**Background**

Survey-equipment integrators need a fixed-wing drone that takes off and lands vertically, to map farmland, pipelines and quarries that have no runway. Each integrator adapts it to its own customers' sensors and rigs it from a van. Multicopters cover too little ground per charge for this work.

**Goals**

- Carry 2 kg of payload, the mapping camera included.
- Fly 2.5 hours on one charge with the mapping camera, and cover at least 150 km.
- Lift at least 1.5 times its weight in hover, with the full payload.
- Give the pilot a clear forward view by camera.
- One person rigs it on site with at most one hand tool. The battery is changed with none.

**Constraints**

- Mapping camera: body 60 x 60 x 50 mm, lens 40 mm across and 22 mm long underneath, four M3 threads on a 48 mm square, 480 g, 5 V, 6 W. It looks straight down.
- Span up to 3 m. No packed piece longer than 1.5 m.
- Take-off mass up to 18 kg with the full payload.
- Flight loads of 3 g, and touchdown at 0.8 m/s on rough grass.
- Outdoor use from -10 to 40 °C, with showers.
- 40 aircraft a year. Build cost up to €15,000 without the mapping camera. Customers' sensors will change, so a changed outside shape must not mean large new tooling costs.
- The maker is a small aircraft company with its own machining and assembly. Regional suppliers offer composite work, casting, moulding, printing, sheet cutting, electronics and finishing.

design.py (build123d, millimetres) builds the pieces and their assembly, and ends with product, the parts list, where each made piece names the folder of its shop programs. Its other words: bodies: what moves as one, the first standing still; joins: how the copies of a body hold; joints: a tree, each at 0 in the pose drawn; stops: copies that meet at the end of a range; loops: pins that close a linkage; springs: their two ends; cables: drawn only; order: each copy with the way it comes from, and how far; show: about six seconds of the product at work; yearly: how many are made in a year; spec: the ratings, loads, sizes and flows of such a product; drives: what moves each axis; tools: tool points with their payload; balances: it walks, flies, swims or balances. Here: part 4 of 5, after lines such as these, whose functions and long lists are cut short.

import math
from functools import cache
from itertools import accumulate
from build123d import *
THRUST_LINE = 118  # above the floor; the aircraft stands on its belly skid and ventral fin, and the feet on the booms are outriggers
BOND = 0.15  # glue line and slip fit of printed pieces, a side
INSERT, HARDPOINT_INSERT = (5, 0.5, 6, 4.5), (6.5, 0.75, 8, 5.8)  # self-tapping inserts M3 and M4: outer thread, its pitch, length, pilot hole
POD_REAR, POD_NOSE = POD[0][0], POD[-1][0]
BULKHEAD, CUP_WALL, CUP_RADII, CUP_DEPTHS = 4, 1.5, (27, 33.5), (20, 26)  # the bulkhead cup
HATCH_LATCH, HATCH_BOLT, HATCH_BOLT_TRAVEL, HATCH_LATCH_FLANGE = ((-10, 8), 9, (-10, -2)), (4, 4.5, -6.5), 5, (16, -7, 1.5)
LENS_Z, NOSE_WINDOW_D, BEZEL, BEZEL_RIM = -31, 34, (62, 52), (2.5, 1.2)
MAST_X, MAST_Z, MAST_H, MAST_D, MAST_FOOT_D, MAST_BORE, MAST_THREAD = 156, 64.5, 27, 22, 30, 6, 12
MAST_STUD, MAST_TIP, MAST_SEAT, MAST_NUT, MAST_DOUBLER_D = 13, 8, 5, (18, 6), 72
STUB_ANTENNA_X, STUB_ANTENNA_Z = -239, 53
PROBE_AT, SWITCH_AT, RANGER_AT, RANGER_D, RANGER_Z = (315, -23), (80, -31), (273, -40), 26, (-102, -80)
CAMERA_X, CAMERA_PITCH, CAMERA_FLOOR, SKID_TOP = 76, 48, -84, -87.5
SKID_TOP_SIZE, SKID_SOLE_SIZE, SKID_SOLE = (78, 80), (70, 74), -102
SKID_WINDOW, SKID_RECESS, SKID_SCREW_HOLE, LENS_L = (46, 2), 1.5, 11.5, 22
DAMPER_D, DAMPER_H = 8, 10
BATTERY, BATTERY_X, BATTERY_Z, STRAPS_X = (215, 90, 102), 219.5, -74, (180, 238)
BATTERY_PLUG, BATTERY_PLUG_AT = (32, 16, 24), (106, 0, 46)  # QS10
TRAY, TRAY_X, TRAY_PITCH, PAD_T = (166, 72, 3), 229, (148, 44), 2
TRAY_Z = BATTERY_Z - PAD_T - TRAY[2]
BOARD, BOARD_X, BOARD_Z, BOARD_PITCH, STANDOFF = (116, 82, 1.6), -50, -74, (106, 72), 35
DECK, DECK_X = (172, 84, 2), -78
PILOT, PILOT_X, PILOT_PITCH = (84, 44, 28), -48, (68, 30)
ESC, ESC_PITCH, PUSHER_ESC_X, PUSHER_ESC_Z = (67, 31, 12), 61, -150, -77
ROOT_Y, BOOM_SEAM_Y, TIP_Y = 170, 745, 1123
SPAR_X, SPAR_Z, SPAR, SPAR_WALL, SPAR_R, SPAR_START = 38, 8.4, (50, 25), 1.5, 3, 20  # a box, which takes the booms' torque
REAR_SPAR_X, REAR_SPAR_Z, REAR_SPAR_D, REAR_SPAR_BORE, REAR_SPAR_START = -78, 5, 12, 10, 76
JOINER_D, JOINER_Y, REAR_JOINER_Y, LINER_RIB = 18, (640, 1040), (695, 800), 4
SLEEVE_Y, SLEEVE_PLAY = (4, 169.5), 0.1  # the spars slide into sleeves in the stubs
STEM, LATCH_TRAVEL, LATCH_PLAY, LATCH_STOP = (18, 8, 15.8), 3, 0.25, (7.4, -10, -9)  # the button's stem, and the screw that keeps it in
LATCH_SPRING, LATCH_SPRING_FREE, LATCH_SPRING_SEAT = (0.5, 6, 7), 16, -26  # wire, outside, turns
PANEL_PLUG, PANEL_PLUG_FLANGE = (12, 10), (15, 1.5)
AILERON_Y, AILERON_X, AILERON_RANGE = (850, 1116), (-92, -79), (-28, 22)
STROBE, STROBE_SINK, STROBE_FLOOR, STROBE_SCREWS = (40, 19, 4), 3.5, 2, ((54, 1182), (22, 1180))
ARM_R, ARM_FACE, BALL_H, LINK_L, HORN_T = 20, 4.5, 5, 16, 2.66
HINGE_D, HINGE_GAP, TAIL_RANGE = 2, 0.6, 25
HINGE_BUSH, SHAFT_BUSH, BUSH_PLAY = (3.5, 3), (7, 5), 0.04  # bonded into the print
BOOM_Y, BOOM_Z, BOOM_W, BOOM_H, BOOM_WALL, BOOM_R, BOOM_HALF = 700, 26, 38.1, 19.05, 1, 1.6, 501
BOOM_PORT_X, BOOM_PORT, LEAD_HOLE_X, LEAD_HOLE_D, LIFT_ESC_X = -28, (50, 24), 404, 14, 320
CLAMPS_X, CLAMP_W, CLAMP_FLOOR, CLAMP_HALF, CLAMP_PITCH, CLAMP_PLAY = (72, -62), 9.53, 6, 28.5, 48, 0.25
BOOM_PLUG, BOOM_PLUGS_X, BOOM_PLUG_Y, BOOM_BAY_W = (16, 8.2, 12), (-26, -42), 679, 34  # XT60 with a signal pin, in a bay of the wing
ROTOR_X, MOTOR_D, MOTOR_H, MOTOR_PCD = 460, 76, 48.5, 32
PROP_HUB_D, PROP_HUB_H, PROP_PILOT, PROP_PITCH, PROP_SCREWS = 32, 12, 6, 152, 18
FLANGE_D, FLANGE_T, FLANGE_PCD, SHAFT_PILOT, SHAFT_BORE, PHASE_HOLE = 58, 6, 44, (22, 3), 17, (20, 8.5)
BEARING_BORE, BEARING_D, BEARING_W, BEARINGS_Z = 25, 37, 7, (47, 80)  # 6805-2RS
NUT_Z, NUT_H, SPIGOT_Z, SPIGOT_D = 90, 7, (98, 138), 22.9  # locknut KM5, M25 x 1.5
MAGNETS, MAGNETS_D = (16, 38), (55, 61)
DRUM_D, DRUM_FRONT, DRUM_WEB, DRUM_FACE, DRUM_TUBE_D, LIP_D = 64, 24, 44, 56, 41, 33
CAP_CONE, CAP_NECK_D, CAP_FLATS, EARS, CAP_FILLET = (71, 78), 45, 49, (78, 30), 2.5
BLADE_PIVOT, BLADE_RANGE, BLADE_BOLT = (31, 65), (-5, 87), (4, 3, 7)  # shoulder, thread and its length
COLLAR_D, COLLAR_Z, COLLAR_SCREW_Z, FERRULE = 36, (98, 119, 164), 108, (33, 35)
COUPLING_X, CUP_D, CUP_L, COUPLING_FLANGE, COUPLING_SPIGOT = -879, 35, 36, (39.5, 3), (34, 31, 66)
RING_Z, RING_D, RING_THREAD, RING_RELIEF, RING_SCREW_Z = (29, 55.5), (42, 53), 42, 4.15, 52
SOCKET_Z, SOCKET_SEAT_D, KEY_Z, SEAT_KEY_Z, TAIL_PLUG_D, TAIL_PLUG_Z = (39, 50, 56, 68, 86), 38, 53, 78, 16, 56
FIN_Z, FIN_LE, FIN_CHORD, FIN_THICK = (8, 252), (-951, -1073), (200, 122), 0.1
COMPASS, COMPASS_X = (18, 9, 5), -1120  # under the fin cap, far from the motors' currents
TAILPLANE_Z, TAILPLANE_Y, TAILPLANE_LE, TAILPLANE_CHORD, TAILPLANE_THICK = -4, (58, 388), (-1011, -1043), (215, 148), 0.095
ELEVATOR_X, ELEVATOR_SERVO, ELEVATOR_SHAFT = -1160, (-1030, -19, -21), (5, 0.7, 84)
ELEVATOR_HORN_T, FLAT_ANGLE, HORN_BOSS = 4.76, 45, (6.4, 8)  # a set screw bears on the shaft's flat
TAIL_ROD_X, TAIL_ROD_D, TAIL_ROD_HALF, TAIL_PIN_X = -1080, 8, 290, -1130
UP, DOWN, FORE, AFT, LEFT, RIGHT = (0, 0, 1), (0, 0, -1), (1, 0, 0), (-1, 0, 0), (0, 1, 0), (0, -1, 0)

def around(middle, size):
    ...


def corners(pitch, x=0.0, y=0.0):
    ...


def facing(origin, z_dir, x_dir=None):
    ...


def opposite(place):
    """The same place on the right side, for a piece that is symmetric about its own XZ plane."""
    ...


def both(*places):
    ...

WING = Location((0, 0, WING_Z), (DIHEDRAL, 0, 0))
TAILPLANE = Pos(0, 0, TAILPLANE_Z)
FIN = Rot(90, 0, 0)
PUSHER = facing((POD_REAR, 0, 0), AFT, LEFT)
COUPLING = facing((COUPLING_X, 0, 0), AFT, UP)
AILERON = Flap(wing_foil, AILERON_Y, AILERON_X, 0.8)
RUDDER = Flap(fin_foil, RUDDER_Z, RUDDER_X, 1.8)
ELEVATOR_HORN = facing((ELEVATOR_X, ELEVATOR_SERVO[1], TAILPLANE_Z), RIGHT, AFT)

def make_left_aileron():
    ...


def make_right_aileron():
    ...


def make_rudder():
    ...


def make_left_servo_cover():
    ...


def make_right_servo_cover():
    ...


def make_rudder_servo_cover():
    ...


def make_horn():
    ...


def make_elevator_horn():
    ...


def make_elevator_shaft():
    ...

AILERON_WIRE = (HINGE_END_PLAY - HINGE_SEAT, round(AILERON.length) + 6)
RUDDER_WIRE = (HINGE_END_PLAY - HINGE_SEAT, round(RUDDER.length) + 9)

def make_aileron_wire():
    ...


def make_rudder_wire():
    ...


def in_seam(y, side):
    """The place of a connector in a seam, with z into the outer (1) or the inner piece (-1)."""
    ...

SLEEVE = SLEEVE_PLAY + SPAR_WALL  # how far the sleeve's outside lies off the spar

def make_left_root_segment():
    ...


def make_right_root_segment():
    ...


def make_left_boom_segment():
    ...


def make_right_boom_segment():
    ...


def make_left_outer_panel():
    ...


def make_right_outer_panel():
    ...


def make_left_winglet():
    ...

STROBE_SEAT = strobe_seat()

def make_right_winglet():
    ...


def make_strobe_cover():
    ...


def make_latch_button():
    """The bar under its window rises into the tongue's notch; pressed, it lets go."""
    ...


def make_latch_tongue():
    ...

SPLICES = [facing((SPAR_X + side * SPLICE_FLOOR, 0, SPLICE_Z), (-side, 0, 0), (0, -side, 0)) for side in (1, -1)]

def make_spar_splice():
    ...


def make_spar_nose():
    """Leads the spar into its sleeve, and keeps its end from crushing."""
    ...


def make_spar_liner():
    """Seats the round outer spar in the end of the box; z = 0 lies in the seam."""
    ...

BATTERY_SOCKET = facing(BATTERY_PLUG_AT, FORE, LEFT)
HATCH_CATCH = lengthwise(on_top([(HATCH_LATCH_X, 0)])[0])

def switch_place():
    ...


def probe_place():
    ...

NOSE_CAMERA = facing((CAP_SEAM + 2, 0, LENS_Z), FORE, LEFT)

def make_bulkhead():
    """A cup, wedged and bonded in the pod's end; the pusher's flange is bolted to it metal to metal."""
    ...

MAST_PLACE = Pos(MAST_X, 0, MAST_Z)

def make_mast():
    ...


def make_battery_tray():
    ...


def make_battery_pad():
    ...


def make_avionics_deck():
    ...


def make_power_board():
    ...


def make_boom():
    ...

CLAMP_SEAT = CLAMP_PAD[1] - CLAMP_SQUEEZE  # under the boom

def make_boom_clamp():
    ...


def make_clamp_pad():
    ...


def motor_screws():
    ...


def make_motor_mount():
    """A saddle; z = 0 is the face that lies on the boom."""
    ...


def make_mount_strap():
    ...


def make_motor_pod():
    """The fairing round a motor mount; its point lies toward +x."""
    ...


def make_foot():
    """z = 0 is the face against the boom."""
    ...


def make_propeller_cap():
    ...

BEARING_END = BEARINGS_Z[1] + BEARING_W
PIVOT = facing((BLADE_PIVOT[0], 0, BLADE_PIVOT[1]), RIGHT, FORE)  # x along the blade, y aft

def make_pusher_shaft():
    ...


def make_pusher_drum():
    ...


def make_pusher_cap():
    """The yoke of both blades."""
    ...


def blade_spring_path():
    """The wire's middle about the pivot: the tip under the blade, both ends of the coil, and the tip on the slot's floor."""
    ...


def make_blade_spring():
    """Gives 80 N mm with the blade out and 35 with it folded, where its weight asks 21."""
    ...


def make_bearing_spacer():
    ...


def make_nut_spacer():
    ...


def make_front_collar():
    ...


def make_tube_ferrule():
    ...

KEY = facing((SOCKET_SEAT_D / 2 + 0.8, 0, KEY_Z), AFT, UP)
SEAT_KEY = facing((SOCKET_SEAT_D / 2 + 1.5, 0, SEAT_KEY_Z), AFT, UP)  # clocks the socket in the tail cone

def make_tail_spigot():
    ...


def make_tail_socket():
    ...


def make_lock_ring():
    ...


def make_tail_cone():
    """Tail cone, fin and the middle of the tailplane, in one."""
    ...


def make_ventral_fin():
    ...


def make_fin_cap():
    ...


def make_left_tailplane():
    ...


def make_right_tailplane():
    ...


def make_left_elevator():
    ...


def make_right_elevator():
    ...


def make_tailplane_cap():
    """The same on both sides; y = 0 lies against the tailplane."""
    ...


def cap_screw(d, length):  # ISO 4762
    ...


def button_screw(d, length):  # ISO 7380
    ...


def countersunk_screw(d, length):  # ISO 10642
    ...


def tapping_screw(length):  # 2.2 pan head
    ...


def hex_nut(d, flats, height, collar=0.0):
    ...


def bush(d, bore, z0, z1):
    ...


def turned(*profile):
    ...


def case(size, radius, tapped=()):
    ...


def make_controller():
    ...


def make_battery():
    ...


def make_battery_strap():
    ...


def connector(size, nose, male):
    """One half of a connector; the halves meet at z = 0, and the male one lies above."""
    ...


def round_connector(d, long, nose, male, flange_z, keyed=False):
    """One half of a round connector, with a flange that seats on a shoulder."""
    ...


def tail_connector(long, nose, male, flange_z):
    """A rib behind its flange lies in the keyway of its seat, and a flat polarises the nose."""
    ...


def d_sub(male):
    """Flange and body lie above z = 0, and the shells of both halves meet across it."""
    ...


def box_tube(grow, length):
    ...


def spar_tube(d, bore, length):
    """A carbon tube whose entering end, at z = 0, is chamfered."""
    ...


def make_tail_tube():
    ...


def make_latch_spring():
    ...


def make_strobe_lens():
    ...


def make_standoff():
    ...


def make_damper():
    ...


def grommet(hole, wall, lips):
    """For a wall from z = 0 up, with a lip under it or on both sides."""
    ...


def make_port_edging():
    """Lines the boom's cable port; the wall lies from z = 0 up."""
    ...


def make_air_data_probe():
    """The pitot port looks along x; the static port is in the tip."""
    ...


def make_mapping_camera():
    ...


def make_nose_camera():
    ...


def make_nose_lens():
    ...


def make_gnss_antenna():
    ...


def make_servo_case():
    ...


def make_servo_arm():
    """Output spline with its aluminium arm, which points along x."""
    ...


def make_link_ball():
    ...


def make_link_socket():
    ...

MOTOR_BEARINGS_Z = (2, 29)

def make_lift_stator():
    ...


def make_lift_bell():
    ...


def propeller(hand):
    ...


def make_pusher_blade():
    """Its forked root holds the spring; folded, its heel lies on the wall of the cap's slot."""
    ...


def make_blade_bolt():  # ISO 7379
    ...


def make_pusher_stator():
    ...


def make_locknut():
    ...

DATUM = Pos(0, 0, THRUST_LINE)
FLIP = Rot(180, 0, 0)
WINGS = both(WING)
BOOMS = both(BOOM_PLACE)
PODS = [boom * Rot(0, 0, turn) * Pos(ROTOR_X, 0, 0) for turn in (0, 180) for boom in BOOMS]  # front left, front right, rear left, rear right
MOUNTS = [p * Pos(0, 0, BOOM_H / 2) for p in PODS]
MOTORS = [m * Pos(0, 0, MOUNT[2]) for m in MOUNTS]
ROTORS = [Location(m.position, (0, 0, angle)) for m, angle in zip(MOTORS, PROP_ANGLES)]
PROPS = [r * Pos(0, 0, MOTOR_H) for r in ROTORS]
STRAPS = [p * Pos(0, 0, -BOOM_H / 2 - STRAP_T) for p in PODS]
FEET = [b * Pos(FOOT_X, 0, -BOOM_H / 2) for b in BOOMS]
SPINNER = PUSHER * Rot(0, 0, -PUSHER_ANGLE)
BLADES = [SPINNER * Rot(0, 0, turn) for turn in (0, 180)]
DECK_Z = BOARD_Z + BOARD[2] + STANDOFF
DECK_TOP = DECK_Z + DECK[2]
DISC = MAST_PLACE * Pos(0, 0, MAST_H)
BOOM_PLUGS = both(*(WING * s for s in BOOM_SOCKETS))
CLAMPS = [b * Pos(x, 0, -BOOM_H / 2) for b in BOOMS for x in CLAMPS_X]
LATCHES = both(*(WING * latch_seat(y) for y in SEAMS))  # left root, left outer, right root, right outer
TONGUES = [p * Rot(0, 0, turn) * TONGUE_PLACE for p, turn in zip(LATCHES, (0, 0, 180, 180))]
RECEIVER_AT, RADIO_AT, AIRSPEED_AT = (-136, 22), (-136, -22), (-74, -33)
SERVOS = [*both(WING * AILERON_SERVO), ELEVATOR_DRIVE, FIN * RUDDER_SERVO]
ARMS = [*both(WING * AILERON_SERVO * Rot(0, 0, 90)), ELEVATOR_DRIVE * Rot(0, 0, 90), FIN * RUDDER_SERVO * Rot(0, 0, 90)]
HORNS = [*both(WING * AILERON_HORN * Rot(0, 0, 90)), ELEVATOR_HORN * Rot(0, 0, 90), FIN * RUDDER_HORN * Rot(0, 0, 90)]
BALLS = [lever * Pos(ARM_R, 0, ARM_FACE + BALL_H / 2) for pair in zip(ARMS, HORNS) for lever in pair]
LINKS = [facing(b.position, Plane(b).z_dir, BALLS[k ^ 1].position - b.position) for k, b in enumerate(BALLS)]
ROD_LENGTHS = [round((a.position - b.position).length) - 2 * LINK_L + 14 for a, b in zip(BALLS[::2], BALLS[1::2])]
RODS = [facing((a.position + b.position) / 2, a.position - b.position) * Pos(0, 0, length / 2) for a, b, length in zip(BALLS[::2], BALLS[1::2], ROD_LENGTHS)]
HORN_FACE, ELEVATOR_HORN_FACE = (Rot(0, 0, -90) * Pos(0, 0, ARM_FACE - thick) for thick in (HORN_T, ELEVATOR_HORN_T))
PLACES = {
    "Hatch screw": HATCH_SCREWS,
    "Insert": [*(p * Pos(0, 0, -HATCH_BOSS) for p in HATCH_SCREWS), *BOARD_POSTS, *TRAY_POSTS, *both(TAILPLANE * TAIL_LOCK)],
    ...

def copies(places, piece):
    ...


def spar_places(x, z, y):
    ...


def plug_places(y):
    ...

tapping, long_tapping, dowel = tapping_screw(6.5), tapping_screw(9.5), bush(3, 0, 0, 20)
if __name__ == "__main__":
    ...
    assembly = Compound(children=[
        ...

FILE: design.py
        DATUM * Pos(CAMERA_X, 0, SKID_SOLE + SKID_RECESS) * bush(SKID_WINDOW[0], 0, 0, SKID_WINDOW[1]),  # Belly window-1
        DATUM * Pos(CAMERA_X, 0, CAMERA_FLOOR + DAMPER_H) * make_mapping_camera(),  # Mapping camera-1
        DATUM * NOSE_CAMERA * make_nose_camera(),  # Nose camera-1
        DATUM * NOSE_CAMERA * make_nose_lens(),  # Nose lens-1
        DATUM * facing((POD_NOSE - 3.5, 0, LENS_Z), FORE) * bush(NOSE_WINDOW_D, 0, 0, 1.5),  # Nose window-1
        DATUM * MAST_PLACE * make_mast(),  # Mast-1
        DATUM * MAST_PLACE * Pos(0, 0, -MAST_SEAT) * FLIP * hex_nut(MAST_THREAD, *MAST_NUT),  # Mast nut-1
        DATUM * DISC * make_gnss_antenna(),  # GNSS antenna-1
        DATUM * Pos(STUB_ANTENNA_X, 0, STUB_ANTENNA_Z) * turned((0, -14), (4, -14), (4, 0), (15.5, 0), (15, 3), (11, 6), (10.5, 13), (9, 14.5), (0, 14.5)),  # Radio antenna-1
        DATUM * Pos(STUB_ANTENNA_X, 0, STUB_ANTENNA_Z - 8) * FLIP * hex_nut(8, 13, 4),  # Antenna nut-1
        DATUM * probe_place() * make_air_data_probe(),  # Air data probe-1
        DATUM * switch_place() * turned((0, -14), (5, -14), (5, 0), (6, 0), (6, 1.2), (4, 1.5), (4, 2.5), (0, 3)),  # Safety switch-1
        DATUM * Pos(*RANGER_AT, RANGER_Z[0]) * turned((0, 1.5), (10, 1.5), (10.5, 0), (12.5, 0), (RANGER_D / 2, 1), (RANGER_D / 2, RANGER_Z[1] - RANGER_Z[0]), (0, RANGER_Z[1] - RANGER_Z[0])),  # Range finder-1
        DATUM * Pos(TRAY_X, 0, TRAY_Z) * make_battery_tray(),  # Battery tray-1
        DATUM * Pos(TRAY_X, 0, BATTERY_Z - PAD_T) * make_battery_pad(),  # Battery pad-1
        DATUM * Pos(BATTERY_X, 0, BATTERY_Z) * make_battery(),  # Battery-1
        *copies([Pos(x, 0, TRAY_Z) for x in STRAPS_X], make_battery_strap()),  # Battery strap
        DATUM * BATTERY_SOCKET * connector(BATTERY_PLUG, (28, 12, 13), False),  # Battery socket-1
        DATUM * BATTERY_SOCKET * connector(BATTERY_PLUG, (28, 12, 13), True),  # Battery plug-1
        DATUM * Pos(BOARD_X, 0, BOARD_Z) * make_power_board(),  # Power board-1
        DATUM * Pos(DECK_X, 0, DECK_Z) * make_avionics_deck(),  # Avionics deck-1
        DATUM * Pos(PILOT_X, 0, DECK_TOP + DAMPER_H) * case(PILOT, 4, corners(PILOT_PITCH)),  # Autopilot-1
        DATUM * Pos(*RECEIVER_AT, DECK_TOP) * case((44, 30, 12), 2),  # GNSS receiver-1
        DATUM * Pos(*RADIO_AT, DECK_TOP) * case((48, 30, 14), 2),  # Telemetry radio-1
        DATUM * Pos(*AIRSPEED_AT, DECK_TOP) * case((24, 14, 9), 1),  # Airspeed sensor-1
        DATUM * Location((PUSHER_ESC_X, 0, PUSHER_ESC_Z + ESC[2]), (180, 0, 90)) * make_controller(),  # Pusher controller-1
        *copies(spar_places(SPAR_X, SPAR_Z, SLEEVE_Y[0]), box_tube(SLEEVE, SLEEVE_Y[1] - SLEEVE_Y[0])),  # Spar sleeve
        *copies(SPLICES, make_spar_splice()),  # Spar splice

        DATUM * WINGS[0] * make_left_root_segment(),  # Left root segment-1
        DATUM * WINGS[1] * make_right_root_segment(),  # Right root segment-1
        DATUM * WINGS[0] * make_left_boom_segment(),  # Left boom segment-1
        DATUM * WINGS[1] * make_right_boom_segment(),  # Right boom segment-1
        DATUM * WINGS[0] * make_left_outer_panel(),  # Left outer panel-1
        DATUM * WINGS[1] * make_right_outer_panel(),  # Right outer panel-1
        DATUM * WINGS[0] * make_left_winglet(),  # Left winglet-1
        DATUM * WINGS[1] * make_right_winglet(),  # Right winglet-1
        DATUM * WINGS[1] * make_strobe_cover(),  # Strobe cover-1
        DATUM * opposite(WING * STROBE_SEAT) * Pos(0, 0, -STROBE_SINK - STROBE[2]) * case(STROBE, 6),  # Strobe-1
        DATUM * opposite(WING * STROBE_SEAT) * make_strobe_lens(),  # Strobe lens-1
        DATUM * WINGS[0] * make_left_aileron(),  # Left aileron-1
        DATUM * WINGS[1] * make_right_aileron(),  # Right aileron-1
        DATUM * WINGS[0] * make_left_servo_cover(),  # Left servo cover-1
        DATUM * WINGS[1] * make_right_servo_cover(),  # Right servo cover-1
        *copies(both(WING * AILERON.frame * Pos(0, 0, AILERON_WIRE[0])), make_aileron_wire()),  # Aileron wire
        *copies(spar_places(SPAR_X, SPAR_Z, SPAR_START), box_tube(0, BOOM_SEAM_Y - SPAR_START)),  # Main spar
        *copies(spar_places(SPAR_X, SPAR_Z, SPAR_START), make_spar_nose()),  # Spar nose
        *copies(spar_places(SPAR_X, SPAR_Z, BOOM_SEAM_Y), make_spar_liner()),  # Spar liner
        *copies(spar_places(REAR_SPAR_X, REAR_SPAR_Z, REAR_SPAR_START), spar_tube(REAR_SPAR_D, REAR_SPAR_BORE, BOOM_SEAM_Y - REAR_SPAR_START)),  # Rear spar
        *copies(spar_places(SPAR_X, SPAR_Z, JOINER_Y[0]), spar_tube(JOINER_D, JOINER_D - 2, JOINER_Y[1] - JOINER_Y[0])),  # Outer spar
        *copies(spar_places(REAR_SPAR_X, REAR_SPAR_Z, REAR_JOINER_Y[0]), spar_tube(REAR_SPAR_BORE - BOND, REAR_SPAR_BORE - 2, REAR_JOINER_Y[1] - REAR_JOINER_Y[0])),  # Rear joiner
        *copies(TONGUES, make_latch_tongue()),  # Latch tongue
        *copies(LATCHES, make_latch_button()),  # Latch button
        *copies([p * Pos(0, 0, LATCH_SPRING_SEAT) for p in LATCHES], make_latch_spring()),  # Latch spring
        *copies(both(WING * in_seam(ROOT_Y, -1)), d_sub(False)),  # Root socket
        *copies(both(WING * in_seam(ROOT_Y, 1)), d_sub(True)),  # Root plug
        *copies(plug_places(BOOM_SEAM_Y), round_connector(*PANEL_PLUG, (8, 8, 6), False, 0, True)),  # Panel socket
        *copies(plug_places(BOOM_SEAM_Y), round_connector(*PANEL_PLUG, (7, 7, 5.5), True, 0, True)),  # Panel plug

        *copies(BOOMS, make_boom()),  # Boom
        *copies([c * facing((-CLAMP_W / 2, 0, 0), FORE, LEFT) for c in CLAMPS], make_boom_clamp()),  # Boom clamp
        *copies([c * Pos(0, 0, -CLAMP_SEAT) for c in CLAMPS], make_clamp_pad()),  # Clamp pad
        *copies(FEET, make_foot()),  # Foot
        *copies([p * Pos(LIFT_ESC_X - ROTOR_X, 0, BOOM_WALL - BOOM_H / 2 + ESC[2]) * FLIP for p in PODS], make_controller()),  # Lift controller
        *copies([p * Pos(LEAD_HOLE_X - ROTOR_X, 0, BOOM_H / 2 - BOOM_WALL) for p in PODS], grommet(LEAD_HOLE_D, BOOM_WALL, 2)),  # Boom grommet
        *copies([b * Pos(BOOM_PORT_X, 0, BOOM_H / 2 - BOOM_WALL) for b in BOOMS], make_port_edging()),  # Port edging
        *copies(BOOM_PLUGS, connector(BOOM_PLUG, (13.6, 6, 7), False)),  # Boom socket
        *copies(BOOM_PLUGS, connector(BOOM_PLUG, (13.64, 6.04, 7), True)),  # Boom plug
        *copies(PODS, make_motor_pod()),  # Motor pod
        *copies(MOUNTS, make_motor_mount()),  # Motor mount
        *copies(STRAPS, make_mount_strap()),  # Mount strap
        *copies(MOTORS, make_lift_stator()),  # Lift stator
        *copies([m * Pos(0, 0, z) for m in MOTORS for z in MOTOR_BEARINGS_Z], bush(16, 8.04, 0, 5)),  # Lift motor bearing
        *copies(ROTORS, make_lift_bell()),  # Lift bell
        *copies(ROTORS, bush(MOTOR_D, 69.4, 5.6, 32)),  # Lift magnet ring
        *copies(PROPS[::3], propeller(-1)),  # Clockwise propeller
        *copies(PROPS[1:3], propeller(1)),  # Anticlockwise propeller
        *copies([p * Pos(0, 0, PROP_HUB_H) for p in PROPS], make_propeller_cap()),  # Propeller cap

        DATUM * PUSHER * make_bulkhead(),  # Bulkhead-1
        DATUM * PUSHER * make_pusher_shaft(),  # Pusher shaft-1
        DATUM * PUSHER * Pos(PHASE_HOLE[0], 0, -BULKHEAD) * grommet(PHASE_HOLE[1], BULKHEAD + FLANGE_T, 1),  # Flange grommet-1
        DATUM * PUSHER * Pos(0, 0, -SHAFT_PILOT[1]) * grommet(SHAFT_BORE, FLANGE_T, 1),  # Shaft grommet-1
        DATUM * PUSHER * make_pusher_stator(),  # Pusher stator-1
        DATUM * SPINNER * bush(MAGNETS_D[1], MAGNETS_D[0], *MAGNETS),  # Pusher magnet ring-1
        DATUM * SPINNER * make_pusher_drum(),  # Pusher drum-1
        DATUM * SPINNER * make_pusher_cap(),  # Pusher cap-1
        *copies(BLADES, make_pusher_blade()),  # Pusher blade
        *copies([b * PIVOT for b in BLADES], make_blade_spring()),  # Blade spring
        *copies([PUSHER * Pos(0, 0, z) for z in BEARINGS_Z], bush(28.8, BEARING_BORE, 0, BEARING_W)),  # Bearing inner ring
        *copies([PUSHER * Pos(0, 0, z) for z in BEARINGS_Z], bush(BEARING_D, 29, 0, BEARING_W)),  # Bearing outer ring
        DATUM * PUSHER * bush(BEARING_D - 0.6, 31, BEARINGS_Z[0] - 1, BEARINGS_Z[0]),  # Wave spring-1
        DATUM * PUSHER * Pos(0, 0, BEARINGS_Z[0] + BEARING_W) * make_bearing_spacer(),  # Bearing spacer-1
        DATUM * PUSHER * Pos(0, 0, BEARING_END) * make_nut_spacer(),  # Nut spacer-1
        DATUM * PUSHER * Pos(0, 0, NUT_Z) * make_locknut(),  # Locknut-1
        DATUM * PUSHER * make_front_collar(),  # Front collar-1
        DATUM * PUSHER * Pos(0, 0, COLLAR_Z[1]) * make_tube_ferrule(),  # Tube ferrule-1
        DATUM * PUSHER * make_tail_tube(),  # Tail tube-1

        DATUM * COUPLING * make_tail_spigot(),  # Tail spigot-1
        DATUM * COUPLING * make_tail_socket(),  # Tail socket-1
        DATUM * COUPLING * make_lock_ring(),  # Lock ring-1
        *copies([COUPLING * KEY, COUPLING * SEAT_KEY], bush(3, 0, 0, 4)),  # Key pin
        DATUM * COUPLING * Pos(0, 0, TAIL_PLUG_Z) * FLIP * tail_connector(20, (10.8, 10.8, 6.5), True, 15.5),  # Tail plug-1
        DATUM * COUPLING * Pos(0, 0, TAIL_PLUG_Z) * FLIP * tail_connector(18, (11, 11, 7), False, 10.5),  # Tail receptacle-1
        DATUM * make_tail_cone(),  # Tail cone-1
        DATUM * make_ventral_fin(),  # Ventral fin-1
        DATUM * make_fin_cap(),  # Fin cap-1
        DATUM * Pos(COMPASS_X, 0, FIN_Z[1]) * case(COMPASS, 1),  # Compass-1
        DATUM * FIN * make_rudder(),  # Rudder-1
        DATUM * FIN * make_rudder_servo_cover(),  # Rudder servo cover-1
        DATUM * FIN * RUDDER.frame * Pos(0, 0, RUDDER_WIRE[0]) * make_rudder_wire(),  # Rudder wire-1
        DATUM * TAILPLANE * make_left_tailplane(),  # Left tailplane-1
        DATUM * TAILPLANE * make_right_tailplane(),  # Right tailplane-1
        DATUM * TAILPLANE * make_left_elevator(),  # Left elevator-1
        DATUM * TAILPLANE * make_right_elevator(),  # Right elevator-1
        *copies([TAILPLANE * Rot(turn, 0, 0) * Pos(0, TAILPLANE_Y[1], 0) for turn in (0, 180)], make_tailplane_cap()),  # Tailplane cap
        DATUM * facing((TAIL_ROD_X, 0, TAILPLANE_Z), LEFT) * bush(TAIL_ROD_D, 6, -TAIL_ROD_HALF, TAIL_ROD_HALF),  # Tailplane rod-1
        DATUM * ELEVATOR_HORN * Location((0, 0, ELEVATOR_SERVO[1]), (0, 0, FLAT_ANGLE)) * make_elevator_shaft(),  # Elevator shaft-1

        *copies(SERVOS, make_servo_case()),  # Servo
        *copies(ARMS, make_servo_arm()),  # Servo arm
        *copies([HORNS[0] * HORN_FACE, HORNS[1] * Pos(0, 0, ARM_FACE) * FLIP * Rot(0, 0, -90), HORNS[3] * HORN_FACE], make_horn()),  # Horn
        DATUM * HORNS[2] * ELEVATOR_HORN_FACE * make_elevator_horn(),  # Elevator horn-1
        *copies(BALLS, make_link_ball()),  # Link ball
        *copies(LINKS, make_link_socket()),  # Link socket
        *copies([RODS[k] for k in (0, 1, 3)], bush(2.5, 0, -ROD_LENGTHS[0], 0)),  # Pushrod
        DATUM * RODS[2] * bush(2.5, 0, -ROD_LENGTHS[2], 0),  # Elevator pushrod-1

        *copies("Hatch screw", button_screw(3, 8)),  # Hatch screw
        *copies("Hatch latch screw", tapping),  # Hatch latch screw
        *copies("Insert", bush(INSERT[0], 3, -INSERT[2], 0)),  # Insert
        *copies("Hardpoint insert", bush(HARDPOINT_INSERT[0], 4, -HARDPOINT_INSERT[2], 0)),  # Hardpoint insert
        *copies("Clamp screw", cap_screw(4, 35)),  # Clamp screw
        *copies("Tray screw", countersunk_screw(3, 8)),  # Tray screw
        *copies("Standoff", make_standoff()),  # Standoff
        *copies("Deck screw", button_screw(3, 6)),  # Deck screw
        *copies("Damper", make_damper()),  # Damper
        *copies("Skid screw", cap_screw(3, 16)),  # Skid screw
        *copies("Controller screw", button_screw(3, 6)),  # Controller screw
        *copies("Cap screw", tapping),  # Cap screw
        *copies("Nose camera screw", long_tapping),  # Nose camera screw
        *copies("Cowl screw", tapping),  # Cowl screw
        *copies("Flange screw", cap_screw(4, 10)),  # Flange screw
        *copies("Hub screw", cap_screw(3, 16)),  # Hub screw
        *copies("Blade bolt", make_blade_bolt()),  # Blade bolt
        *copies("Blade nut", hex_nut(3, 5.5, 2.4, 1.6)),  # Blade nut
        *copies("Collar screw", countersunk_screw(3, 10)),  # Collar screw
        *copies("Ring set screw", bush(3, 0, -6, 0)),  # Ring set screw
        *copies("Latch screw", tapping_screw(13)),  # Latch screw
        *copies("Root socket screw", tapping),  # Root socket screw
        *copies("Root plug screw", tapping),  # Root plug screw

        *copies("Splice bolt", cap_screw(4, 65)),  # Splice bolt
        *copies("Splice nut", hex_nut(4, 7, 3.2, 1.8)),  # Splice nut
        *copies("Strobe screw", long_tapping),  # Strobe screw
        *copies("Hinge bush", bush(HINGE_BUSH[0], HINGE_D + BUSH_PLAY, -HINGE_BUSH[1], 0)),  # Hinge bush
        *copies("Shaft bush", bush(SHAFT_BUSH[0], ELEVATOR_SHAFT[0] + BUSH_PLAY, -SHAFT_BUSH[1], 0)),  # Shaft bush
        *copies("Horn set screw", bush(3, 0, -6, 0)),  # Horn set screw
        *copies("Balance screw", button_screw(3, 4)),  # Balance screw
        *copies("Tube pin", bush(3, 0, 0, 4)),  # Tube pin
        *copies("Fin cap screw", long_tapping),  # Fin cap screw
        *copies("Winglet pin", dowel),  # Winglet pin
        *copies("Tailplane pin", dowel),  # Tailplane pin
        *copies("Elevator pin", bush(HINGE_D, 0, 0, 16)),  # Elevator pin
        *copies("Tailplane screw", button_screw(3, 8)),  # Tailplane screw
        *copies("Ventral screw", long_tapping),  # Ventral screw
        *copies("Servo screw", tapping),  # Servo screw
        *copies("Cover screw", tapping),  # Cover screw
        *copies("Link screw", cap_screw(2, 8)),  # Link screw
        *copies("Link nut", hex_nut(2.5, 5, 2)),  # Link nut
        *copies("Motor screw", countersunk_screw(3, 8)),  # Motor screw
        *copies("Mount screw", cap_screw(3, 30)),  # Mount screw
        *copies("Mount nut", hex_nut(3, 5.5, 2.4, 1.6)),  # Mount nut
        *copies("Pod screw", button_screw(3, 20)),  # Pod screw
        *copies("Propeller screw", cap_screw(3, 30)),  # Propeller screw
        *copies("Rivet nut", turned((1.5, 0.8), (3.5, 0.8), (3.5, 0), (2.5, 0), (2.5, -8), (1.5, -8))),  # Rivet nut
        *copies("Foot bolt", cap_screw(3, 12)),  # Foot bolt
    ])


# ---------------------------------------------------------------- the product

def at(place):
    """Where a place or point lies over the floor."""
    point = place.position if isinstance(place, Location) else Vector(place)
    return [round(v, 3) for v in point + Vector(0, 0, THRUST_LINE)]


def way(place, sign=1):
    return [round(v, 5) for v in Plane(place).z_dir * sign]


def named(piece, *numbers):
    return [f"{piece}-{n}" for n in numbers]


def made(name, material, finish):
    return {name: {"folder": name.lower().replace(" ", "_"), "material": material, "finish": finish}}


def bought(name, finish, grams, material="PC", **more):
    return {"bought": name, "finish": finish, "material": material, "grams": grams, **more}


def thread(male, d, pitch, start, end):
    return {"male": male, "d": d, "pitch": pitch, "from": list(start), "to": list(end)}


def tapped(points, z0, z1):
    return [thread(False, 3, 0.5, (x, y, z0), (x, y, z1)) for x, y in points]


def insert(size, d, pitch, grams):
    outer, outer_pitch, length, _ = size
    ends = (0, 0, 0), (0, 0, -length)
    return bought(f"self-tapping threaded insert M{d}, {outer} x {length}", "brass", grams, "brass C360", threads=[thread(True, outer, -outer_pitch, *ends), thread(False, d, pitch, *ends)])


SIDES = ("Left", "Right")
ALU, HARD_ALU, CARBON = "aluminium 6061-T6", "aluminium 7075-T6", "carbon fibre"
WHITE = ["Centre shell", "Nose shell", "Rear shell", "Avionics hatch", "Battery hatch", "Tail cone", "Ventral fin", "Rudder", "Rudder servo cover",
         *(f"{side} {piece}" for side in SIDES for piece in ("root segment", "boom segment", "outer panel", "winglet", "aileron", "servo cover", "tailplane", "elevator"))]
BLACK = ["Nose cap", "Rear cowl", "Inlet duct", "Outlet duct", "Left root bumper", "Right root bumper", "Belly skid", "Latch button", "Strobe cover", "Motor pod", "Foot", "Fin cap", "Tailplane cap"]
ANODISED = {"Mast": ALU, "Spar splice": ALU, "Latch tongue": ALU, "Bulkhead": ALU, "Boom": ALU, "Boom clamp": ALU, "Motor mount": ALU, "Mount strap": ALU, "Propeller cap": ALU, "Pusher shaft": HARD_ALU,
            "Pusher drum": ALU, "Pusher cap": ALU, "Front collar": ALU, "Tail socket": ALU, "Lock ring": ALU, "Horn": ALU, "Elevator horn": ALU}
BARE = ["Bearing spacer", "Nut spacer", "Elevator shaft"]
LIFT_MOTOR = "brushless outrunner motor 6815, 200 rpm/V, 44.4 V 1400 W, sensorless"
PUSHER_MOTOR = "frameless brushless motor 5420, 140 rpm/V, 44.4 V 1300 W"
SERVO = "digital wing servo 10 mm, metal gears 250:1, 7.4 V, 1.0 N m, with potentiometer"
CONTROLLER = "brushless motor controller 12S 60 A"
HATCH_LATCH_UNIT = f"sprung hatch latch with slide knob, bolt {HATCH_BOLT[0]} mm, travel {HATCH_BOLT_TRAVEL}, 4 N"
STROBE_UNIT = "anti-collision LED strobe with clear lens, self-flashing, 5 to 8.4 V 1 W"
ESC_THREADS = tapped([(x, 0) for x in around(0, ESC_PITCH)], ESC[2], ESC[2] - 6)
# The locknut and the screws of motors, propellers, pusher, controllers, pods, feet, clamps, tailplane, horn and links go in with thread lock; mounts and blade bolts have self-locking nuts
STANDARD = {"Hatch screw": "ISO7380 M3x8", "Hatch latch screw": "TAPPING 2.2x6.5", "Clamp screw": "ISO4762 M4x35", "Tray screw": "ISO10642 M3x8",
            "Deck screw": "ISO7380 M3x6", "Skid screw": "ISO4762 M3x16", "Cap screw": "TAPPING 2.2x6.5", "Nose camera screw": "TAPPING 2.2x9.5", "Cowl screw": "TAPPING 2.2x6.5",
            "Flange screw": "ISO4762 M4x10", "Hub screw": "ISO4762 M3x16", "Blade nut": "ISO10511 M3", "Collar screw": "ISO10642 M3x10", "Latch screw": "TAPPING 2.2x13", "Tube pin": "ISO2338 3x4",
            "Root socket screw": "TAPPING 2.2x6.5", "Root plug screw": "TAPPING 2.2x6.5", "Splice bolt": "ISO4762 M4x65", "Splice nut": "ISO10511 M4", "Strobe screw": "TAPPING 2.2x9.5",
            "Controller screw": "ISO7380 M3x6", "Ring set screw": "ISO4026 M3x6", "Horn set screw": "ISO4026 M3x6", "Balance screw": "ISO7380 M3x4", "Fin cap screw": "TAPPING 2.2x9.5",
            "Winglet pin": "ISO2338 3x20", "Tailplane pin": "ISO2338 3x20", "Elevator pin": "ISO2338 2x16", "Key pin": "ISO2338 3x4", "Tailplane screw": "ISO7380 M3x8",
            "Ventral screw": "TAPPING 2.2x9.5", "Servo screw": "TAPPING 2.2x6.5", "Cover screw": "TAPPING 2.2x6.5", "Link screw": "ISO4762 M2x8", "Motor screw": "ISO10642 M3x8",
            "Mount screw": "ISO4762 M3x30", "Mount nut": "ISO10511 M3", "Pod screw": "ISO7380 M3x20", "Propeller screw": "ISO4762 M3x30", "Foot bolt": "ISO4762 M3x12",
            "Link nut": "ISO4032 M2.5", "Mast nut": "ISO4035 M12x1", "Antenna nut": "ISO4035 M8", "Bearing inner ring": "BEARING 6805", "Bearing outer ring": "BEARING 6805",
            "Pushrod": f"ROD M2.5x{ROD_LENGTHS[0]}", "Elevator pushrod": f"ROD M2.5x{ROD_LENGTHS[2]}"}

pieces = {name: {"bought": size} for name, size in STANDARD.items()}
for name in ("Hatch screw", "Clamp screw", "Hub screw", "Blade nut", "Collar screw", "Mount screw", "Pod screw", "Foot bolt", "Link screw", "Controller screw", "Balance screw", "Tailplane screw", "Fin cap screw"):
    pieces[name]["finish"] = "stainless steel"
for names, material, finish in ((WHITE, "PA12", "white paint"), (BLACK, "PA12", "black paint"), (["Spar nose", "Spar liner"], "PA12", "white plastic"), (BARE, ALU, "aluminium"),
                                (["Tube ferrule"], ALU, "white paint"), (["Battery tray", "Avionics deck"], "phenolic laminate", "black plastic"), (["Battery pad", "Skid pad"], "foam", "black rubber"),
                                (["Clamp pad"], "rubber EPDM", "black rubber"), (["Aileron wire", "Rudder wire"], "stainless steel 304", "stainless steel"), (["Power board"], "FR4", "green plastic")):
    for name in names:
        pieces |= made(name, material, finish)
for name, material in ANODISED.items():
    pieces |= made(name, material, "black anodised")
pieces |= made("Tail spigot", ALU, "aluminium") | made("Blade spring", "stainless spring steel 301", "stainless steel")
pieces["Tail socket"]["threads"] = [thread(True, RING_THREAD, 1.5, (0, 0, SOCKET_Z[0]), (0, 0, SOCKET_Z[1]))]
pieces["Lock ring"]["threads"] = [thread(False, RING_THREAD, 1.5, (0, 0, RING_Z[1]), (0, 0, CUP_L + RING_RELIEF))]
# A bought unit's material is that of its case or its main part
pieces |= {
    "Insert": insert(INSERT, 3, 0.5, 0.6),
    "Hardpoint insert": insert(HARDPOINT_INSERT, 4, 0.7, 1.2),
    "Hatch latch": bought(HATCH_LATCH_UNIT, "black plastic", 1.5, "PA6"),
    "Hatch bolt": bought(HATCH_LATCH_UNIT, "black anodised", 1, ALU),
    "Blade bolt": bought(f"shoulder screw ISO 7379, {BLADE_BOLT[0]} x {EARS[1]}, M{BLADE_BOLT[1]}", "stainless steel", 4, "stainless steel 304",
                         threads=[thread(True, BLADE_BOLT[1], 0.5, (0, 0, -EARS[1]), (0, 0, -EARS[1] - BLADE_BOLT[2]))]),
    "Belly window": bought("optical glass disc 46 x 2", "clear", 8, "glass"),
    "Nose window": bought("optical glass disc 34 x 1.5", "clear", 3, "glass"),
    "Mapping camera": bought("mapping camera 61 MP with 35 mm lens, 5 V 6 W", "black plastic", 480, ALU, threads=tapped(corners((CAMERA_PITCH, CAMERA_PITCH)), 0, 6)),
    "Nose camera": bought("HD camera module with lens, 5 V 2 W", "black plastic", 30),
    "Nose lens": bought("HD camera module with lens, 5 V 2 W", "#4a2f96 plastic", 25, "glass"),
    "GNSS antenna": bought("GNSS disc antenna L1/L2", "black plastic", 70, threads=[thread(False, MAST_THREAD, 1, (0, 0, 0), (0, 0, MAST_TIP + 1))]),
    "Radio antenna": bought("stub antenna 2.4 GHz, M8 stud", "black plastic", 12, threads=[thread(True, 8, 1.25, (0, 0, -2), (0, 0, -14))]),
    "Air data probe": bought("air data probe 8 mm with pitot and static ports", "aluminium", 4, ALU),
    "Safety switch": bought("safety switch push button with LED", "black plastic", 4),
    "Range finder": bought("laser range finder 50 m, 5 V 1 W", "aluminium", 22, ALU),
    "Battery": bought("lithium battery 12S of pouch cells, 44.4 V 25 Ah, 250 A peak, with protection board, thermistor and lifting loop", "#2b2f36 plastic", 4500),
    "Battery strap": bought("hook-and-loop strap 20 mm", "#b02a22 plastic", 10, "fabric"),
    "Battery socket": bought("anti-spark connector QS10 180 A, socket", "#e0b020 plastic", 22),
    "Battery plug": bought("anti-spark connector QS10 180 A, plug", "#e0b020 plastic", 22),
    "Autopilot": bought("flight controller with two inertial sensors, barometer and two power inputs, 5 V 3 W", "#e06a1c plastic", 75, threads=tapped(corners(PILOT_PITCH), 0, 6)),
    "GNSS receiver": bought("RTK GNSS receiver 5 V 1 W", "#30343a plastic", 22),
    "Telemetry radio": bought("telemetry and video radio module, transmitter and receiver 2.4 GHz, 5 V 4 W", "#2858a0 plastic", 40),
    "Airspeed sensor": bought("differential pressure airspeed sensor 5 V", "#30343a plastic", 5),
    "Pusher controller": bought(CONTROLLER, "aluminium", 55, ALU, threads=ESC_THREADS),
    "Lift controller": bought(CONTROLLER, "aluminium", 55, ALU, threads=ESC_THREADS),
    "Compass": bought("three-axis magnetometer module, CAN, 5 V", "green plastic", 2),
    "Strobe": bought(STROBE_UNIT, "#f0f0e0 plastic", 4),
    "Strobe lens": bought(STROBE_UNIT, "clear", 2),
    "Main spar": bought("carbon box tube 50 x 25 x 1.5, plies at 0 and 45 degrees", "black plastic", 232, CARBON),
    "Spar sleeve": bought("telescoping carbon box tube for 50 x 25, wall 1.5", "black plastic", 58, CARBON),
    "Latch spring": bought(f"compression spring {LATCH_SPRING[0]} x {LATCH_SPRING[1]}, free length {LATCH_SPRING_FREE}", "stainless steel", 0.2, "spring steel"),
    "Hinge bush": bought("polymer plain bearing 2 x 3.5 x 3", "#404044 plastic", 0.03, "PET"),
    "Shaft bush": bought("polymer plain bearing 5 x 7 x 5", "#404044 plastic", 0.14, "PET"),
    "Rear spar": bought("carbon tube 12 x 10", "black plastic", 36, CARBON),
    "Outer spar": bought("carbon tube 18 x 16", "black plastic", 33, CARBON),
    "Rear joiner": bought("telescoping carbon tube 10 x 8", "black plastic", 4, CARBON),
    "Tail tube": bought("carbon tube 30 x 28, white, cut and cross-drilled", "white paint", 69, CARBON),
    "Tailplane rod": bought("carbon tube 8 x 6", "black plastic", 20, CARBON),
    "Root socket": bought("D-sub 9W4 socket on float bushes, four contacts of 40 A", "#3050a0 plastic", 18),
    "Root plug": bought("D-sub 9W4 plug, four contacts of 40 A", "#3050a0 plastic", 18),
    "Boom socket": bought("XT60 socket with signal pin, 60 A", "#e0b020 plastic", 3.5),
    "Boom plug": bought("XT60 plug with signal pin, 60 A", "#e0b020 plastic", 3.5),
    "Panel socket": bought("round 5-way socket for sprung pins, 12 mm, keyed, with flange", "black plastic", 3),
    "Panel plug": bought("round 5-way plug with sprung pins, 12 mm, keyed, with flange", "black plastic", 3),
    "Tail plug": bought("round 10-pin plug 16 mm, polarised, with flange and key", "black plastic", 5),
    "Tail receptacle": bought("round 10-pin socket 16 mm, polarised, with flange and key", "black plastic", 5),
    "Lift stator": bought(LIFT_MOTOR, "copper", 190, ALU, threads=tapped(motor_screws(), 0, 6)),
    "Lift motor bearing": bought(LIFT_MOTOR, "steel", 4, "bearing steel 100Cr6"),
    "Lift bell": bought(LIFT_MOTOR, "black paint", 45, ALU, threads=tapped(((0, PROP_SCREWS / 2), (0, -PROP_SCREWS / 2)), MOTOR_H, MOTOR_H - 9)),
    "Lift magnet ring": bought(LIFT_MOTOR, "aluminium", 80, "mild steel S235"),
    "Clockwise propeller": bought("carbon propeller 20 x 6, clockwise", "#1e1e20 plastic", 48, CARBON),
    "Anticlockwise propeller": bought("carbon propeller 20 x 6, anticlockwise", "#1e1e20 plastic", 48, CARBON),
    "Pusher blade": bought("carbon folding propeller blade 19 x 12, forked root", "#1e1e20 plastic", 24, CARBON),
    "Pusher stator": bought(PUSHER_MOTOR, "copper", 190, "electrical steel M270-35A"),
    "Pusher magnet ring": bought(PUSHER_MOTOR, "steel", 80, "mild steel S235"),
    "Wave spring": bought("wave spring washer 36.4 x 31, free height 2.5", "steel", 1, "spring steel", flexible=True),
    "Locknut": bought("bearing locknut KM5 M25 x 1.5", "blackened steel", 25, "steel C45", threads=[thread(False, BEARING_BORE, 1.5, (0, 0, 0), (0, 0, NUT_H))]),
    "Servo": bought(SERVO, "#30343a plastic", 24, ALU),
    "Servo arm": bought(SERVO, "black paint", 3, ALU, threads=[thread(False, 2, 0.4, (ARM_R, 0, ARM_FACE), (ARM_R, 0, 2))]),
    "Link ball": bought("ball link M2.5 with 2 mm bore", "brass", 0.3, "brass C360"),
    "Link socket": bought("ball link M2.5 with 2 mm bore", "black plastic", 0.4, "PA6", threads=[thread(False, 2.5, 0.45, (LINK_L, 0, 0), (LINK_L - 9, 0, 0))]),
    "Standoff": bought("hexagon standoff M3 x 35, male-female", "aluminium", 2.5, ALU, threads=[thread(True, 3, 0.5, (0, 0, 0), (0, 0, -6)), *tapped([(0, 0)], STANDOFF, STANDOFF - 7)]),
    "Damper": bought("vibration mount M3 8 x 10, male-female", "black rubber", 1.5, "silicone", threads=[thread(True, 3, 0.5, (0, 0, DAMPER_H), (0, 0, DAMPER_H + 5)), *tapped([(0, 0)], 0, 5)]),
    "Flange grommet": bought("rubber cable bush for hole 8.5 x 10", "black rubber", 0.3, "rubber EPDM"),
    "Shaft grommet": bought("rubber cable bush for hole 17 x 6", "black rubber", 0.4, "rubber EPDM"),
    "Boom grommet": bought("rubber grommet for hole 14 x 1", "black rubber", 0.3, "rubber EPDM"),
    "Port edging": bought("rubber edge grommet strip for a wall of 1", "black rubber", 1, "rubber EPDM"),
    "Rivet nut": bought("blind rivet nut M3", "aluminium", 0.5, ALU, threads=tapped([(0, 0)], 0.8, -8)),
}

ROTOR_NAMES = ("front left rotor", "front right rotor", "rear left rotor", "rear right rotor")
ROTOR_PROPS = ("Clockwise propeller-1", "Anticlockwise propeller-1", "Anticlockwise propeller-2", "Clockwise propeller-2")
SURFACES = ("left aileron", "right aileron", "elevator", "rudder")
SURFACE_COPIES = (["Left aileron-1", "Horn-1", "Hinge bush-1", "Hinge bush-2"], ["Right aileron-1", "Horn-2", "Hinge bush-3", "Hinge bush-4"],
                  ["Left elevator-1", "Right elevator-1", "Elevator shaft-1", "Elevator horn-1", "Horn set screw-1"], ["Rudder-1", "Horn-3", "Hinge bush-5", "Hinge bush-6"])
SURFACE_RANGES = (AILERON_RANGE, AILERON_RANGE, (-TAIL_RANGE, TAIL_RANGE), (-TAIL_RANGE, TAIL_RANGE))
SURFACE_SIGNS = (1, -1, -1, 1)  # plus: trailing edge up, rudder to the right
PUSHRODS = ("Pushrod-1", "Pushrod-2", "Elevator pushrod-1", "Pushrod-3")

bodies = {"airframe": ["Centre shell-1"],
          "pusher": ["Pusher drum-1", "Pusher magnet ring-1", "Pusher cap-1", "Wave spring-1", *named("Balance screw", 1, 2), *named("Hub screw", 1, 2, 3, 4), *named("Blade bolt", 1, 2), *named("Blade nut", 1, 2),
                     *named("Bearing outer ring", 1, 2)]}
joints = [{"name": "pusher", "type": "hinge", "on": "airframe", "moves": "pusher", "at": at(PUSHER * Pos(0, 0, DRUM_FACE)), "axis": way(PUSHER, -1)}]
drives = [{"joint": "pusher", "by": ["Pusher stator-1", "Pusher magnet ring-1"], "rated": 1.2, "peak": 2.0, "speed": 32400}]
loops = []
for n, (name, prop, rotor) in enumerate(zip(ROTOR_NAMES, ROTOR_PROPS, ROTORS), 1):
    bodies[name] = [f"Lift bell-{n}", f"Lift magnet ring-{n}", prop, f"Propeller cap-{n}", *named("Propeller screw", 2 * n - 1, 2 * n)]
    joints.append({"name": name, "type": "hinge", "on": "airframe", "moves": name, "at": at(rotor * Pos(0, 0, 18)), "axis": list(UP)})
    drives.append({"joint": name, "by": [f"Lift stator-{n}", f"Lift magnet ring-{n}"], "rated": 1.2, "peak": 2.0, "speed": 41400})
for k, name in enumerate(SURFACES):
    arm, rod, axis, first, second = f"{name} servo", f"{name} pushrod", way(ARMS[k], SURFACE_SIGNS[k]), 2 * k + 1, 2 * k + 2
    bodies[name] = [*SURFACE_COPIES[k], f"Link ball-{second}", f"Link screw-{second}"]
    bodies[arm] = [f"Servo arm-{k + 1}", f"Link ball-{first}", f"Link screw-{first}"]
    bodies[rod] = [PUSHRODS[k], *named("Link socket", first, second), *named("Link nut", first, second)]
    joints += [{"name": arm, "type": "hinge", "on": "airframe", "moves": arm, "at": at(ARMS[k]), "axis": axis},
               {"name": rod, "type": "hinge", "on": arm, "moves": rod, "at": at(BALLS[2 * k]), "axis": axis},  # ball links, which work in one plane
               {"name": name, "type": "hinge", "on": "airframe", "moves": name, "at": at(HORNS[k]), "axis": axis, "range": list(SURFACE_RANGES[k])}]
    loops.append({"between": [rod, name], "at": at(BALLS[2 * k + 1]), "axis": axis})
    drives.append({"joint": name, "by": [f"Servo-{k + 1}", f"Servo arm-{k + 1}"], "rated": 0.35, "peak": 0.9, "speed": 430})
LATCH_NAMES = ("left root latch", "left outer latch", "right root latch", "right outer latch")
LATCH_HOSTS = ("Left root segment-1", "Left outer panel-1", "Right root segment-1", "Right outer panel-1")
stops, springs = [], []
for n, (name, host, latch) in enumerate(zip(LATCH_NAMES, LATCH_HOSTS, LATCHES), 1):
    button = f"Latch button-{n}"
    bodies[name] = [button]
    joints.append({"name": name, "type": "slide", "on": "airframe", "moves": name, "at": at(latch), "axis": way(latch, -1), "range": [0, LATCH_TRAVEL]})
    stops += [{"joint": name, "at": 0, "between": [button, f"Latch screw-{n}"]}, {"joint": name, "at": LATCH_TRAVEL, "between": [button, host]}]
    springs.append({"copy": f"Latch spring-{n}", "from": ["airframe", at(latch * Pos(0, 0, LATCH_SPRING_SEAT))], "to": [name, at(latch * Pos(0, 0, -STEM[2]))]})
BLADE_NAMES = ("first pusher blade", "second pusher blade")
for n, (name, place) in enumerate(zip(BLADE_NAMES, BLADES), 1):
    pivot, vane, (tip, *_, foot) = place * PIVOT, f"Pusher blade-{n}", blade_spring_path()
    bodies[name] = [vane]
    joints.append({"name": name, "type": "hinge", "on": "pusher", "moves": name, "at": at(pivot), "axis": way(pivot), "range": list(BLADE_RANGE), "holds_by": "load"})
    stops += [{"joint": name, "at": end, "between": [vane, "Pusher cap-1"]} for end in BLADE_RANGE]
    springs.append({"copy": f"Blade spring-{n}", "from": ["pusher", at(pivot * Pos(foot))], "to": [name, at(pivot * Pos(tip))]})
bodies["hatch latch"] = ["Hatch bolt-1"]
joints.append({"name": "hatch latch", "type": "slide", "on": "airframe", "moves": "hatch latch", "at": at(HATCH_CATCH * Pos(0, 0, HATCH_BOLT[2])),
               "axis": way(HATCH_CATCH * facing((0, 0, 0), AFT)), "range": [0, HATCH_BOLT_TRAVEL]})
stops += [{"joint": "hatch latch", "at": end, "between": ["Hatch bolt-1", "Hatch latch-1"]} for end in (0, HATCH_BOLT_TRAVEL)]


def join(kind, host, *others):
    return [[other, host, kind] for other in others]


joins = [
    *join("glue", "Centre shell-1", "Nose shell-1", "Rear shell-1", *named("Spar sleeve", 1, 2), "Outlet duct-1", "Left root bumper-1", "Right root bumper-1", "Safety switch-1",
          "Battery socket-1", *named("Latch tongue", 1, 3)),
    *(pair for n in (1, 2) for pair in join("glue", f"Spar splice-{n}", *named("Spar sleeve", 1, 2))), ["Bulkhead-1", "Rear shell-1", "glue"],
    *join("glue", "Nose shell-1", "Range finder-1", "Air data probe-1"),
    *join("glue", "Avionics deck-1", "GNSS receiver-1", "Telemetry radio-1", "Airspeed sensor-1"),  # on foam tape
    ["Nose window-1", "Nose cap-1", "glue"], *join("glue", "Belly skid-1", "Belly window-1", "Skid pad-1"), ["Inlet duct-1", "Battery hatch-1", "glue"],
    ["Battery plug-1", "Battery socket-1", "press"], ["Battery pad-1", "Battery tray-1", "glue"],
    *join("tie", "Battery-1", *named("Battery strap", 1, 2)), *join("tie", "Battery tray-1", *named("Battery strap", 1, 2)),  # closed by hook and loop
    ["Pusher stator-1", "Pusher shaft-1", "glue"], *join("press", "Pusher shaft-1", "Flange grommet-1", "Shaft grommet-1"), ["Pusher magnet ring-1", "Pusher drum-1", "glue"],
    ["Tube pin-1", "Front collar-1", "press"], ["Tube pin-2", "Tail spigot-1", "press"],
    *join("glue", "Tail tube-1", "Front collar-1", "Tube ferrule-1", "Tail spigot-1"), ["Tail plug-1", "Tail spigot-1", "glue"],
    ["Tail receptacle-1", "Tail socket-1", "glue"], *join("press", "Tail socket-1", *named("Key pin", 1, 2)),
    *join("glue", "Tail cone-1", "Tail socket-1", "Compass-1", "Rudder wire-1", "Tailplane rod-1", *named("Tailplane pin", 1, 2)),
    *join("glue", "Elevator shaft-1", "Left elevator-1", "Right elevator-1"),
    *join("glue", "Tail cone-1", *named("Shaft bush", 1, 2)), *join("glue", "Rudder-1", "Horn-3", *named("Hinge bush", 5, 6)), *join("glue", "Strobe-1", "Strobe lens-1", "Strobe cover-1"),
]
# Nylon moves with heat and carbon does not, so each tube of the wing is bonded at one station and slides, dry, in all its other collars:
# the main spar in the two ribs over the boom and the rear spar in the outer of them, by a needle through the boom's bay; the outer panel's tubes in its root collars.
# The root segment is bonded only to the boom segment's end rib
for n, side in enumerate(SIDES, 1):
    root, boom, outer = (f"{side} {piece}-1" for piece in ("root segment", "boom segment", "outer panel"))
    joins += [*join("glue", root, boom), *join("glue", f"Main spar-{n}", f"Spar nose-{n}", f"Spar liner-{n}"),
              *join("glue", boom, f"Main spar-{n}", f"Rear spar-{n}", f"Panel socket-{n}", f"Latch tongue-{2 * n}", *named("Boom socket", 2 * n - 1, 2 * n)),
              *join("glue", outer, f"Outer spar-{n}", f"Rear joiner-{n}", f"Panel plug-{n}", f"Aileron wire-{n}", f"{side} winglet-1", *named("Winglet pin", 2 * n - 1, 2 * n)),
              *join("glue", f"{side} aileron-1", f"Horn-{n}", *named("Hinge bush", 2 * n - 1, 2 * n)),
              *([f"Clamp pad-{k}", f"Boom clamp-{k}", "glue"] for k in (2 * n - 1, 2 * n)),
              *([f"Boom plug-{k}", f"Boom socket-{k}", "press"] for k in (2 * n - 1, 2 * n)), *join("crimp", f"Boom-{n}", *named("Rivet nut", 2 * n - 1, 2 * n)),
              *join("glue", f"Tailplane cap-{n}", f"{side} tailplane-1", f"Elevator pin-{n}")]


def put(what, direction=None, travel=60):
    step = {"put": what if isinstance(what, list) else [what]}
    return step | {"from": list(direction), "travel": travel} if direction else step


def fit(piece, numbers=None, travel=30):
    """Each of these fasteners goes in along its own axis; parallel ones go in one step."""
    ways = {}
    for n in numbers or range(1, len(PLACES[piece]) + 1):
        ways.setdefault(tuple(way(PLACES[piece][n - 1])), []).append(f"{piece}-{n}")
    return [put(names, direction, travel) for direction, names in ways.items()]


def group(name, steps, direction, travel):
    return [{"group": name, "steps": steps}, put("@" + name, direction, travel)]


def across(place):
    return [round(v, 5) for v in Plane(place).x_dir]


def linkage(k):
    first, second = 2 * k + 1, 2 * k + 2
    ends = [put(what, [-v for v in across(LINKS[n - 1])], 20) for n in (first, second) for what in (f"Link nut-{n}", [f"Link socket-{n}", f"Link ball-{n}"])]
    return [*group(f"{SURFACES[k]} link", [put(PUSHRODS[k]), *ends], way(ARMS[k]), 12), *fit("Link screw", (first, second), 12)]


def servo_steps(k, side):
    return [put([f"Servo-{k + 1}", f"Servo arm-{k + 1}"], [side * v for v in across(ARMS[k])], 60), *fit("Servo screw", (2 * k + 1, 2 * k + 2))]


def lift_drive(n):
    outward = across(PODS[n - 1])
    four = range(4 * n - 3, 4 * n + 1)
    motor = put([f"Lift stator-{n}", f"Lift bell-{n}", f"Lift magnet ring-{n}", *named("Lift motor bearing", 2 * n - 1, 2 * n)], UP)
    return [put(f"Lift controller-{n}", outward, 230), *fit("Controller screw", (2 * n - 1, 2 * n)), put(f"Motor pod-{n}", outward, 160), put(f"Boom grommet-{n}", UP, 20),
            *group(f"lift motor {n}", [put(f"Motor mount-{n}"), motor, *fit("Motor screw", four)], UP, 60),
            put(f"Mount strap-{n}", DOWN), *fit("Mount screw", four, 40), *fit("Mount nut", four), *fit("Pod screw", four)]


def latch_steps(n):
    """The tongue's ramp presses the button down, which then springs into the notch. It is bonded as its panel first goes home, which leaves no end play."""
    up, inward = way(LATCHES[n - 1]), way(plug_places(0)[n > 2], -1)
    click = put(f"Latch tongue-{n}", inward, 45) | {"aside": {f"Latch button-{n}": way(LATCHES[n - 1], -LATCH_TRAVEL)}}
    return [put(f"Latch spring-{n}", up, 40), put(f"Latch button-{n}", up, 30), *fit("Latch screw", [n]), click]


def wing_steps(n):
    side, k, two, four = SIDES[n - 1], n - 1, (2 * n - 1, 2 * n), range(4 * n - 3, 4 * n + 1)
    out, top = way(plug_places(0)[k]), way(WINGS[k])
    inward, down = [-v for v in out], across(ARMS[k])
    bay = [{"put": [f"Boom {half}-{m}"], "path": [[round(v * reach, 3) for v in out], [0, 0, -50]]} for m in two for half, reach in (("socket", 21), ("plug", 14))]
    boom = [put(f"Boom-{n}"), put(f"Port edging-{n}", UP, 20), *fit("Rivet nut", two), *lift_drive(n), *lift_drive(n + 2), put(f"Foot-{n}", DOWN), *fit("Foot bolt", two)]
    spar = [put(f"Main spar-{n}"), put(f"Spar nose-{n}", inward), put(f"Spar liner-{n}", out, 130)]
    clamps = [step for m in two for step in group(f"clamp {m}", [put(f"Boom clamp-{m}"), put(f"Clamp pad-{m}", UP, 30)], DOWN, 60)]
    inner = [put(f"{side} boom segment-1"), *group(f"{side} spar", spar, inward, 320), put(f"Rear spar-{n}", inward, 320), put(f"{side} root segment-1", inward, 480),
             put(f"Root plug-{n}", inward), *fit("Root plug screw", two), *latch_steps(2 * n - 1), put(f"Panel socket-{n}", out), *fit("Hardpoint insert", four),
             *bay, *group(f"{side} boom", boom, DOWN, 120), *clamps, *fit("Clamp screw", four, 45)]
    strobe = [*group("strobe", [put("Strobe cover-1"), put(["Strobe-1", "Strobe lens-1"], way(opposite(WING * STROBE_SEAT), -1), 25)], top, 30), *fit("Strobe screw")]
    winglet = [put(f"{side} winglet-1"), *(strobe if side == "Right" else [])]
    aileron = [put(f"{side} aileron-1"), put(f"Horn-{n}", down), *fit("Hinge bush", two)]
    outer = [put(f"{side} outer panel-1"), *latch_steps(2 * n), put([f"Outer spar-{n}", f"Rear joiner-{n}", f"Panel plug-{n}"], inward, 320),
             *group(f"{side} aileron", aileron, AFT, 80), put(f"Aileron wire-{n}", way(ARMS[k]), 300),
             *servo_steps(k, -1), put(f"{side} servo cover-1", top), *fit("Cover screw", two), *linkage(k), *fit("Winglet pin", two), *group(f"{side} tip", winglet, out, 40)]
    return [*group(f"{side} inner wing", inner, out, 200), *group(f"{side} outer wing", outer, out, 130)]


def tailplane_steps(n):
    side, out = SIDES[n - 1], (LEFT, RIGHT)[n - 1]
    half = [put(f"{side} tailplane-1"), *fit("Insert", [11 + n])]
    return [put(f"{side} elevator-1", out), *group(f"{side} tailplane", half, out, 350), *fit("Tailplane screw", [n]),
            *group(f"{side} tailplane tip", [put(f"Tailplane cap-{n}"), put(f"Elevator pin-{n}", [-v for v in out])], out, 30)]


def blade_steps(n):
    outward = across(BLADES[n - 1])
    return [put(f"Blade spring-{n}", outward, 30), put(f"Pusher blade-{n}", outward, 30), *fit("Blade bolt", [n], 45), *fit("Blade nut", [n], 12)]


drum_steps = [put("Pusher drum-1"), put("Pusher magnet ring-1", FORE), put("Wave spring-1", AFT), *fit("Balance screw")]
pusher_steps = [put("Pusher shaft-1"), put("Pusher stator-1", AFT, 140), *group("drum", drum_steps, AFT, 140),
                put(["Bearing inner ring-1", "Bearing outer ring-1"], AFT, 100), put("Bearing spacer-1", AFT, 100), put(["Bearing inner ring-2", "Bearing outer ring-2"], AFT, 100),
                put("Pusher cap-1", AFT, 100), *fit("Hub screw"), put("Nut spacer-1", AFT), put("Locknut-1", AFT)]
rear_steps = [put("Rear shell-1"), put("Bulkhead-1", FORE, 110), put("Radio antenna-1", UP), put("Antenna nut-1", DOWN, 12), *group("pusher", pusher_steps, AFT, 30),
              *fit("Flange screw"), put(["Flange grommet-1", "Shaft grommet-1"], FORE, 15), put("Rear cowl-1", DOWN), *fit("Cowl screw")]
nose_steps = [put("Nose shell-1"), *fit("Insert", (8, 9, 10, 11), 12), put("Range finder-1", DOWN), put("Air data probe-1", way(probe_place())),
              put("Battery tray-1", UP, 160), *fit("Tray screw"), put("Battery pad-1", UP, 160), put(["Nose camera-1", "Nose lens-1"], FORE), *fit("Nose camera screw"),
              *group("nose cap", [put("Nose cap-1"), put("Nose window-1", FORE)], FORE, 40), *fit("Cap screw")]
deck_steps = [put("Autopilot-1"), put(named("Damper", 5, 6, 7, 8), DOWN), put("Avionics deck-1", DOWN), *fit("Deck screw", (5, 6, 7, 8)),
              put(["GNSS receiver-1", "Telemetry radio-1", "Airspeed sensor-1"], UP)]
tube_steps = [put("Tail tube-1"), put("Front collar-1", FORE), *fit("Tube pin", [1]), put("Tube ferrule-1", AFT, 520), put("Lock ring-1", AFT),
              *group("tail spigot", [put("Tail spigot-1"), put("Tail plug-1", AFT)], AFT, 60), *fit("Tube pin", [2])]
socket_steps = [put("Tail socket-1"), put("Tail receptacle-1", FORE), put(named("Key pin", 1, 2), UP, 10)]
